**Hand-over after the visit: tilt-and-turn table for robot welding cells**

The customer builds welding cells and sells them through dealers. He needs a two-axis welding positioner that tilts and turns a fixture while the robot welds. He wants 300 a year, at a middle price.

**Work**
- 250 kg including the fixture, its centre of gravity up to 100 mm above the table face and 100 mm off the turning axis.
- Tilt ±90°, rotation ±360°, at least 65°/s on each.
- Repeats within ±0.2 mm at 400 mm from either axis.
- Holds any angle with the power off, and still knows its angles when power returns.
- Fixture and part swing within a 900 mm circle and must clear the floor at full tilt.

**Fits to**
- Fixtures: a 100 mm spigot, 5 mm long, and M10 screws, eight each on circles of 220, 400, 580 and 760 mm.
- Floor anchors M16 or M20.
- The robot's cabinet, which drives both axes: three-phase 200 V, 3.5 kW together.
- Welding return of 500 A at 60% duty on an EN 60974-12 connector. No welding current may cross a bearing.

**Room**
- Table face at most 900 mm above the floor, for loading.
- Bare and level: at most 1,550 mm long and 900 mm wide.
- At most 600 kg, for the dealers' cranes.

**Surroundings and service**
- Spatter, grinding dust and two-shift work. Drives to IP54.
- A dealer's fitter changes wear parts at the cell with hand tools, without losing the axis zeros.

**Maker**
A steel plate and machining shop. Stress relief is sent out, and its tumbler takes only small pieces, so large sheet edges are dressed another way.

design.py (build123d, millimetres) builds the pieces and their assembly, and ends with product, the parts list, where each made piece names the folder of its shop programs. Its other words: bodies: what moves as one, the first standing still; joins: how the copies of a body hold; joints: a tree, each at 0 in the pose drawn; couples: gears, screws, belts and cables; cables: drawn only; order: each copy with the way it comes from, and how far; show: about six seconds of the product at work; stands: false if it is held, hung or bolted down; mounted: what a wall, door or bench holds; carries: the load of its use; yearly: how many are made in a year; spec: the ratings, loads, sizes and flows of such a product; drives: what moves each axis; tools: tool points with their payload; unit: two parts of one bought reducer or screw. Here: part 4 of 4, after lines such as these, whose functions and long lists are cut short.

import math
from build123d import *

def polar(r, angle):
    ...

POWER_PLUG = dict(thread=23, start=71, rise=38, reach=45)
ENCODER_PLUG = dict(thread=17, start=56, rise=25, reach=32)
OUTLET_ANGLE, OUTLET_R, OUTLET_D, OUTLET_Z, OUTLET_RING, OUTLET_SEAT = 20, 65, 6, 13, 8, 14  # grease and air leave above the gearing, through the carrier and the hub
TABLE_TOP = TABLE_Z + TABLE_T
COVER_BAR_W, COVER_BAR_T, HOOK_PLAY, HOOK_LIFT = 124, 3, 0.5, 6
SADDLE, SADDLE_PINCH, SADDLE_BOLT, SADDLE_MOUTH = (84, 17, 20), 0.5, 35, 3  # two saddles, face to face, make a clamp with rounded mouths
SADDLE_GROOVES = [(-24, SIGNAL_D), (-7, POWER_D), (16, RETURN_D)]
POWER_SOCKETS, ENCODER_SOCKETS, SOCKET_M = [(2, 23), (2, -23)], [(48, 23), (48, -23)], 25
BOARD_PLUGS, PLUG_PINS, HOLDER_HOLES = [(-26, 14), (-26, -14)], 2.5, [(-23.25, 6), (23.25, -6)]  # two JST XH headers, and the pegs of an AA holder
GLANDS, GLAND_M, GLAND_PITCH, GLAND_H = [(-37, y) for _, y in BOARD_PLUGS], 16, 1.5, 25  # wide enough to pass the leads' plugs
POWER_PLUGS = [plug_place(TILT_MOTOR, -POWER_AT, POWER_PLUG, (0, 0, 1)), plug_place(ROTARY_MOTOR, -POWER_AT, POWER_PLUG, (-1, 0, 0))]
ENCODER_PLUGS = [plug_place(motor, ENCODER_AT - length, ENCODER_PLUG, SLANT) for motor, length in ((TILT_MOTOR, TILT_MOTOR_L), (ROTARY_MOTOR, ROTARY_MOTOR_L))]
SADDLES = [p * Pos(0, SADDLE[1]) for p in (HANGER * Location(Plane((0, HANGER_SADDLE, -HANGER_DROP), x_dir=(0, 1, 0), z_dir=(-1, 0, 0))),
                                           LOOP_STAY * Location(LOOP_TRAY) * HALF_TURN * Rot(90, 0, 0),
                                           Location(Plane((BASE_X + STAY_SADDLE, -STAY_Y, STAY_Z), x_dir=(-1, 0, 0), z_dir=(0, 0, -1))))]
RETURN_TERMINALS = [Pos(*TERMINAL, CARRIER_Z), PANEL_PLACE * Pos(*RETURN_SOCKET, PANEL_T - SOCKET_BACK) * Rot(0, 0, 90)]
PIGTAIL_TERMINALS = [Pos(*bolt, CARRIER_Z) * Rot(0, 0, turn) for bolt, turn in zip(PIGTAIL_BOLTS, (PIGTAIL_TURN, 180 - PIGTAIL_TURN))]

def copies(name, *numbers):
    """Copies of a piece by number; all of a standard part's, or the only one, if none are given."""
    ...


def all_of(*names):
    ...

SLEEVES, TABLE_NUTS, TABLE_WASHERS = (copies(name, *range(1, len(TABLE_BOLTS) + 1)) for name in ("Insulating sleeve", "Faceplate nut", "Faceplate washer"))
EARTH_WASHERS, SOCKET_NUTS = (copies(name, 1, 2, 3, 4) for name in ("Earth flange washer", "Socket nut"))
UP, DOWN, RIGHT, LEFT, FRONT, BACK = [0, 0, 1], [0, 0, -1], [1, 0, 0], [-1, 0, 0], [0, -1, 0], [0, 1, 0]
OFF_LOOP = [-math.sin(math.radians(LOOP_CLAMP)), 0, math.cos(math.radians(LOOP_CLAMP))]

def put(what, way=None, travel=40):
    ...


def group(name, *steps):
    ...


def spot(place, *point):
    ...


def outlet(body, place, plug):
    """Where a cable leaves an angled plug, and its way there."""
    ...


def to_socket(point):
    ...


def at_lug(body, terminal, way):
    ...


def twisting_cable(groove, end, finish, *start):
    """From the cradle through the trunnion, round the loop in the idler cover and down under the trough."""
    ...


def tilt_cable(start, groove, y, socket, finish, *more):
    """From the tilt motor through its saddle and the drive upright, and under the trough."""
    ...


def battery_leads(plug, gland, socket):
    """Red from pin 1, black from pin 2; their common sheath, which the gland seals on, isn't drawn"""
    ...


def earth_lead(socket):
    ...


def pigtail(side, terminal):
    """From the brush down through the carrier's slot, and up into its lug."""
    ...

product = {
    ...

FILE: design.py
    # Rails from the robot's cabinet, which holds both amplifiers, their breaker and the fuses of the 24 V:
    #   tilt amplifier, 3 x 200 V, 13 A (29 A peak): power socket 2, 13 mm cable 4 x 2.5 + 2 x 0.75 + 2 x 0.25 mm2, tilt motor and its thermistor
    #   rotary amplifier, 3 x 200 V, 7.5 A (23 A peak): power socket 1, the same cable through the trunnion, rotary motor and its thermistor
    #   24 V, 0.9 A each, from the amplifiers' brake outputs: the 0.75 mm2 pairs of the power cables, both spring brakes
    #   5 V, 0.15 A each, and RS-485, from the amplifiers' encoder inputs: encoder sockets 1 and 2, 8 mm screened cables, both encoders
    #   3.6 V, 0.1 mA each, from the fused cell on the battery board: two-core leads to the encoder sockets, a pair in each encoder cable
    #   welding return, 500 A at 60 % duty (387 A rms): faceplate, earth flange and tube, brushes, pigtails, carrier, 95 mm2 cable (430 A), return socket
    #   protective earth: a core of each power cable to its motor, and from each power socket to the stud in the connector plate
    #   with its torque off, each amplifier shorts its motor's windings (dynamic brake): a slipping spring brake lets the loaded cradle sink at about 10 degrees a second
    #   the three cables through the trunnion are robot cables for torsion, 180 degrees a metre each way, on a bend of 6 diameters
    #   the cell's two-channel stop button and gate switch cut both amplifiers (safe torque off) and the brake supply, so the brakes close; its fence keeps hands from the swinging cradle
    "cables": [
        tilt_cable(outlet("base", POWER_PLUGS[0], POWER_PLUG), 1, 8, POWER_SOCKETS[1], "orange rubber"),
        tilt_cable(outlet("base", ENCODER_PLUGS[0], ENCODER_PLUG), 0, -20, ENCODER_SOCKETS[1], "black rubber",
                   ["base", [545, -45, 410], [-1, 0.1, -0.15]], ["base", spot(SADDLES[2], SADDLE_GROOVES[0][0], 0, -SADDLE[2] / 2), DOWN]),
        twisting_cable(1, to_socket(POWER_SOCKETS[0]), "orange rubber", outlet("cradle", POWER_PLUGS[1], POWER_PLUG)),
        twisting_cable(0, to_socket(ENCODER_SOCKETS[0]), "black rubber", outlet("cradle", ENCODER_PLUGS[1], ENCODER_PLUG)),
        twisting_cable(2, at_lug("base", RETURN_TERMINALS[1], LEFT), "black rubber", at_lug("cradle", RETURN_TERMINALS[0], DOWN),
                       ["cradle", spot(SADDLES[0], SADDLE_GROOVES[2][0], 0, -50), LEFT]),
        *[lead for ends in zip(BOARD_PLUGS, GLANDS, ENCODER_SOCKETS) for lead in battery_leads(*ends)],
        *[earth_lead(socket) for socket in POWER_SOCKETS],
        *[pigtail(*ends) for ends in zip((-1, 1), PIGTAIL_TERMINALS)],
    ],
    "order": [
        # base weldment, in a jig; it is stress relieved, and then both seats are cut in one clamping
        put("Side plate-2"), put("Trough", FRONT, 60), put(["Drive upright-1", "Idler upright-1"], FRONT, 60), put(copies("Ledge", 1, 2), UP, 420), put("Side plate-1", FRONT), put("Floor plate", DOWN),
        put(copies("Foot", 1, 2), BACK), put(copies("Foot", 3, 4), FRONT), put("Lifting lug-1", RIGHT), put("Lifting lug-2", LEFT),
        put(copies("Stop block", 1, 2), UP, 420),
        # cheeks and covers are welded aside
        group("drive bracket", put("Drive cheek"), put("Shelf-1", LEFT), put(copies("Rib", 1, 2), DOWN, 300), put("Deck dowel-1", UP), put("Output O-ring", RIGHT), put("Grease plug-6", LEFT)),
        group("idler bracket", put("Idler cheek"), put("Shelf-2", RIGHT), put(copies("Rib", 3, 4), DOWN, 300), put("Deck dowel-2", UP)),
        group("tilt cover", put("Tilt hood"), put("Tilt cover floor", DOWN, 80), put("Tilt cover end", RIGHT), put("Cover bar", LEFT)),
        group("idler cover", put("Idler hood"), put("Idler cover end", LEFT, 170)),
        group("rotary cover", put("Rotary cover front"), put("Rotary cover back", BACK), put("Rotary cover floor", DOWN)),
        group("earth spindle", put("Earth flange"), put("Earth tube", DOWN)),
        # tilt drive
        put("Tilt flange", LEFT), put("Tilt flange screw", LEFT),
        group("tilt reducer", put(all_of("Tilt reducer case", "Tilt reducer output") + copies("Tilt main bearing", 1, 2)), put("Cheek dowel", LEFT)),
        put("@tilt reducer", LEFT, 120), put("Tilt reducer screw", LEFT, 90), put("Pilot O-ring", RIGHT),
        group("adapter", put("Tilt motor adapter"), put("Gear seal-1", RIGHT)),
        put("@adapter", RIGHT, 90), put("Adapter screw", RIGHT, 80), put(copies("Grease plug", 1, 2), RIGHT),
        group("tilt motor", put(all_of("Tilt motor", "Tilt brake", "Tilt encoder", "Tilt motor rotor")), put("Key-1", BACK, 80), put("Tilt input gear", LEFT, 60),
              put("Sealing ring-1", LEFT), put("Input gear screw", LEFT, 60)),
        put("@tilt motor", RIGHT, 120), put("Tilt motor screw", RIGHT, 300),
        put("Idler housing", RIGHT, 60), put("Housing screw", RIGHT),
        put("@drive bracket", LEFT, 60), put("Cheek screw", LEFT, 60),
        # each buffer slides into its slot under the cheek with its nut on, and comes out the same way
        *[group(f"buffer {k}", put(f"Buffer-{k}"), put(f"Buffer washer-{k}", DOWN), put(f"Buffer nut-{k}", DOWN)) for k in (1, 2)],
        put("@buffer 1", LEFT, 100), put("@buffer 2", LEFT, 100),
        # the brake holds the drive bracket level, and the zero pin the idler bracket, until the deck is screwed on
        group("trunnion", put("Trunnion"), put(all_of("Idler bearing inner", "Idler bearing outer"), LEFT)),
        put("@trunnion", LEFT, 120), put("@idler bracket", RIGHT), put("Cable liner", LEFT, 100), put("Retaining ring", LEFT), put("Trunnion screw", LEFT, 120),
        put("Bearing cap", LEFT), put("Cap screw", LEFT),
        # rotary unit, built on the bench with its three leads; the reducer's centre gear comes loose, so it takes its two bearings, and the carrier its dowel, with their backs on the anvil
        group("rotary reducer", put(all_of("Rotary reducer case", "Rotary reducer output") + copies("Rotary main bearing", 1, 2)), put("Hub dowel", UP), put(["Tube O-ring-1", "Outlet O-ring-1"], UP)),
        group("centre gear", put("Rotary centre gear"), put(all_of("Upper bearing inner", "Upper bearing outer"), UP), put("Centre wheel", DOWN, 60), put("Wheel screw", DOWN, 60),
              put(all_of("Centre bearing inner", "Centre bearing outer"), DOWN)),
        group("motor plate", put("Motor plate"), put(["Gear seal-2", "Tube seal-1"], DOWN), put("Plate dowel", UP), put("Gear room O-ring", UP)),
        group("rotary motor", put(all_of("Rotary motor", "Rotary brake", "Rotary encoder", "Rotary motor rotor")), put("Key-2", BACK, 80), put("Pinion", UP, 60),
              put("Sealing ring-2", UP), put("Pinion screw", UP, 60), put("Motor mount", UP, 110)),
        group("hub", put("Hub"), put(SLEEVES, DOWN), put(TABLE_NUTS, DOWN), put("Insulating dowel", UP)),
        group("centre tube", put("Centre tube"), put("Insulating bush", DOWN)),
        group("brush 1", put("Brush-1"), put("Brush spring-1", RIGHT)), group("brush 2", put("Brush-2"), put("Brush spring-2", LEFT)),
        group("rotary unit", put("Deck"), put("Flange dowel", UP), put("Rotary flange", UP, 60), put("Rotary flange screw", UP), put("Case O-ring", UP), put("@rotary reducer", UP, 90),
              put("Rotary reducer screw", UP, 60), put("@centre gear", DOWN, 90), put("@motor plate", DOWN), put("Plate screw", DOWN, 60), put("@rotary motor", DOWN, 110), put("Rotary motor screw", DOWN, 320),
              put(copies("Grease plug", 3, 4), DOWN), put("@centre tube", UP, 160), put("@hub", UP), put("Hub screw", UP), put("Grease plug-5", [*polar(1, OUTLET_ANGLE), 0], 80),
              put("Centring ring", UP), put("@earth spindle", UP, 240),
              put("Insulating block", DOWN, 320), put(copies("Block washer", 1, 2), DOWN), put("Block screw", DOWN, 60),
              put("Brush carrier", DOWN, 300), put("Carrier screw", DOWN, 80), put("@brush 1", RIGHT, 90), put("@brush 2", LEFT, 90),
              put("Brush cap-1", RIGHT), put(copies("Brush cap screw", 1, 2), RIGHT), put("Brush cap-2", LEFT), put(copies("Brush cap screw", 3, 4), LEFT),
              put(copies("Pigtail lug", 1, 2), DOWN), put(copies("Pigtail washer", 1, 2), DOWN), put("Pigtail screw", DOWN),
              put("Cable lug-1", DOWN), put("Terminal washer-1", DOWN), put("Terminal screw-1", DOWN), put("Cable hanger", DOWN), put(copies("Bracket screw", 1, 2), DOWN), put(["Power plug-2", "Encoder plug-2"], BACK),
              put("Cable saddle-1", DOWN), put("Cable saddle-2", DOWN), put(copies("Saddle screw", 1, 2), DOWN), put("@rotary cover", DOWN, 420), put("Rotary cover screw", DOWN)),
        put("@rotary unit", UP, 480), put(copies("Deck screw", 1, 2, 3, 4, 5), DOWN, 100), put(copies("Deck screw", 6, 7, 8, 9, 10), DOWN, 100),
        # the faceplate goes on, and comes off, from above
        put("Insulating disc", UP), put("Faceplate", UP), put(TABLE_WASHERS, UP), put("Faceplate screw", UP, 60),
        put(EARTH_WASHERS, UP), put("Earth flange screw", UP),
        # each lead is bought finished, and fed socket first to the window in the idler upright, where it is fixed in the connector plate
        put("Grommet-1", RIGHT), put("Grommet-2", LEFT),
        put("Loop stay", LEFT), put(copies("Bracket screw", 3, 4), LEFT), put("Cable saddle-3", OFF_LOOP), put("Cable saddle-4", OFF_LOOP), put(copies("Saddle screw", 3, 4), OFF_LOOP, 50),
        put(["Power plug-1", "Encoder plug-1"], DOWN), put("Cable stay", RIGHT), put(copies("Bracket screw", 5, 6), RIGHT),
        put("Cable saddle-5", BACK), put("Cable saddle-6", BACK), put(copies("Saddle screw", 5, 6), BACK, 50),
        group("connector plate", put("Connector plate"), put(["Earth stud-1", "Return socket-1"], LEFT), put("Earth lock washer", RIGHT), put(all_of("Return socket nut", "Earth nut"), RIGHT),
              put("Cable lug-2", RIGHT), put("Terminal washer-2", RIGHT), put("Terminal screw-2", RIGHT), put(copies("Power socket", 1, 2) + copies("Encoder socket", 1, 2), RIGHT), put(SOCKET_NUTS, LEFT)),
        group("battery case", put("Battery case"), put("Gland", RIGHT), put("Battery board", LEFT), put("Board screw", LEFT), put("Lid O-ring", LEFT)),
        put("@battery case", LEFT, 70), put("Case screw", LEFT), put("Battery lid", LEFT), put("Lid screw", LEFT), put("@connector plate", LEFT, 60), put("Connector plate screw", LEFT),
        put(copies("Cover hook", 1, 2), RIGHT), {"put": ["@tilt cover"], "path": [[0, 0, HOOK_LIFT], [470, 0, 0]]}, put("Tilt cover screw", RIGHT),
        put("@idler cover", LEFT, 170), put("Idler cover screw", LEFT),
    ],
    "show": [
        {"move": {"tilt": 45}, "seconds": 0.8}, {"move": {"rotation": 180}, "seconds": 2.4, "steady": True}, {"move": {"tilt": 90, "rotation": 90}, "seconds": 1.2},
        {"move": {"tilt": -45, "rotation": -45}, "seconds": 2}, {"move": {"tilt": 0, "rotation": 0}, "seconds": 0.8},
    ],
    "spec": {"grams": 450000, "size": [1376, 800, 805], "volts": 200, "watts": 3500,
             "loads": [{"on": "Faceplate-1", "newtons": 2450, "way": DOWN, "at": [0, -100, TABLE_TOP]}, {"joint": "rotation", "newton_metres": 245}, {"joint": "tilt", "newton_metres": 1520}]},
}
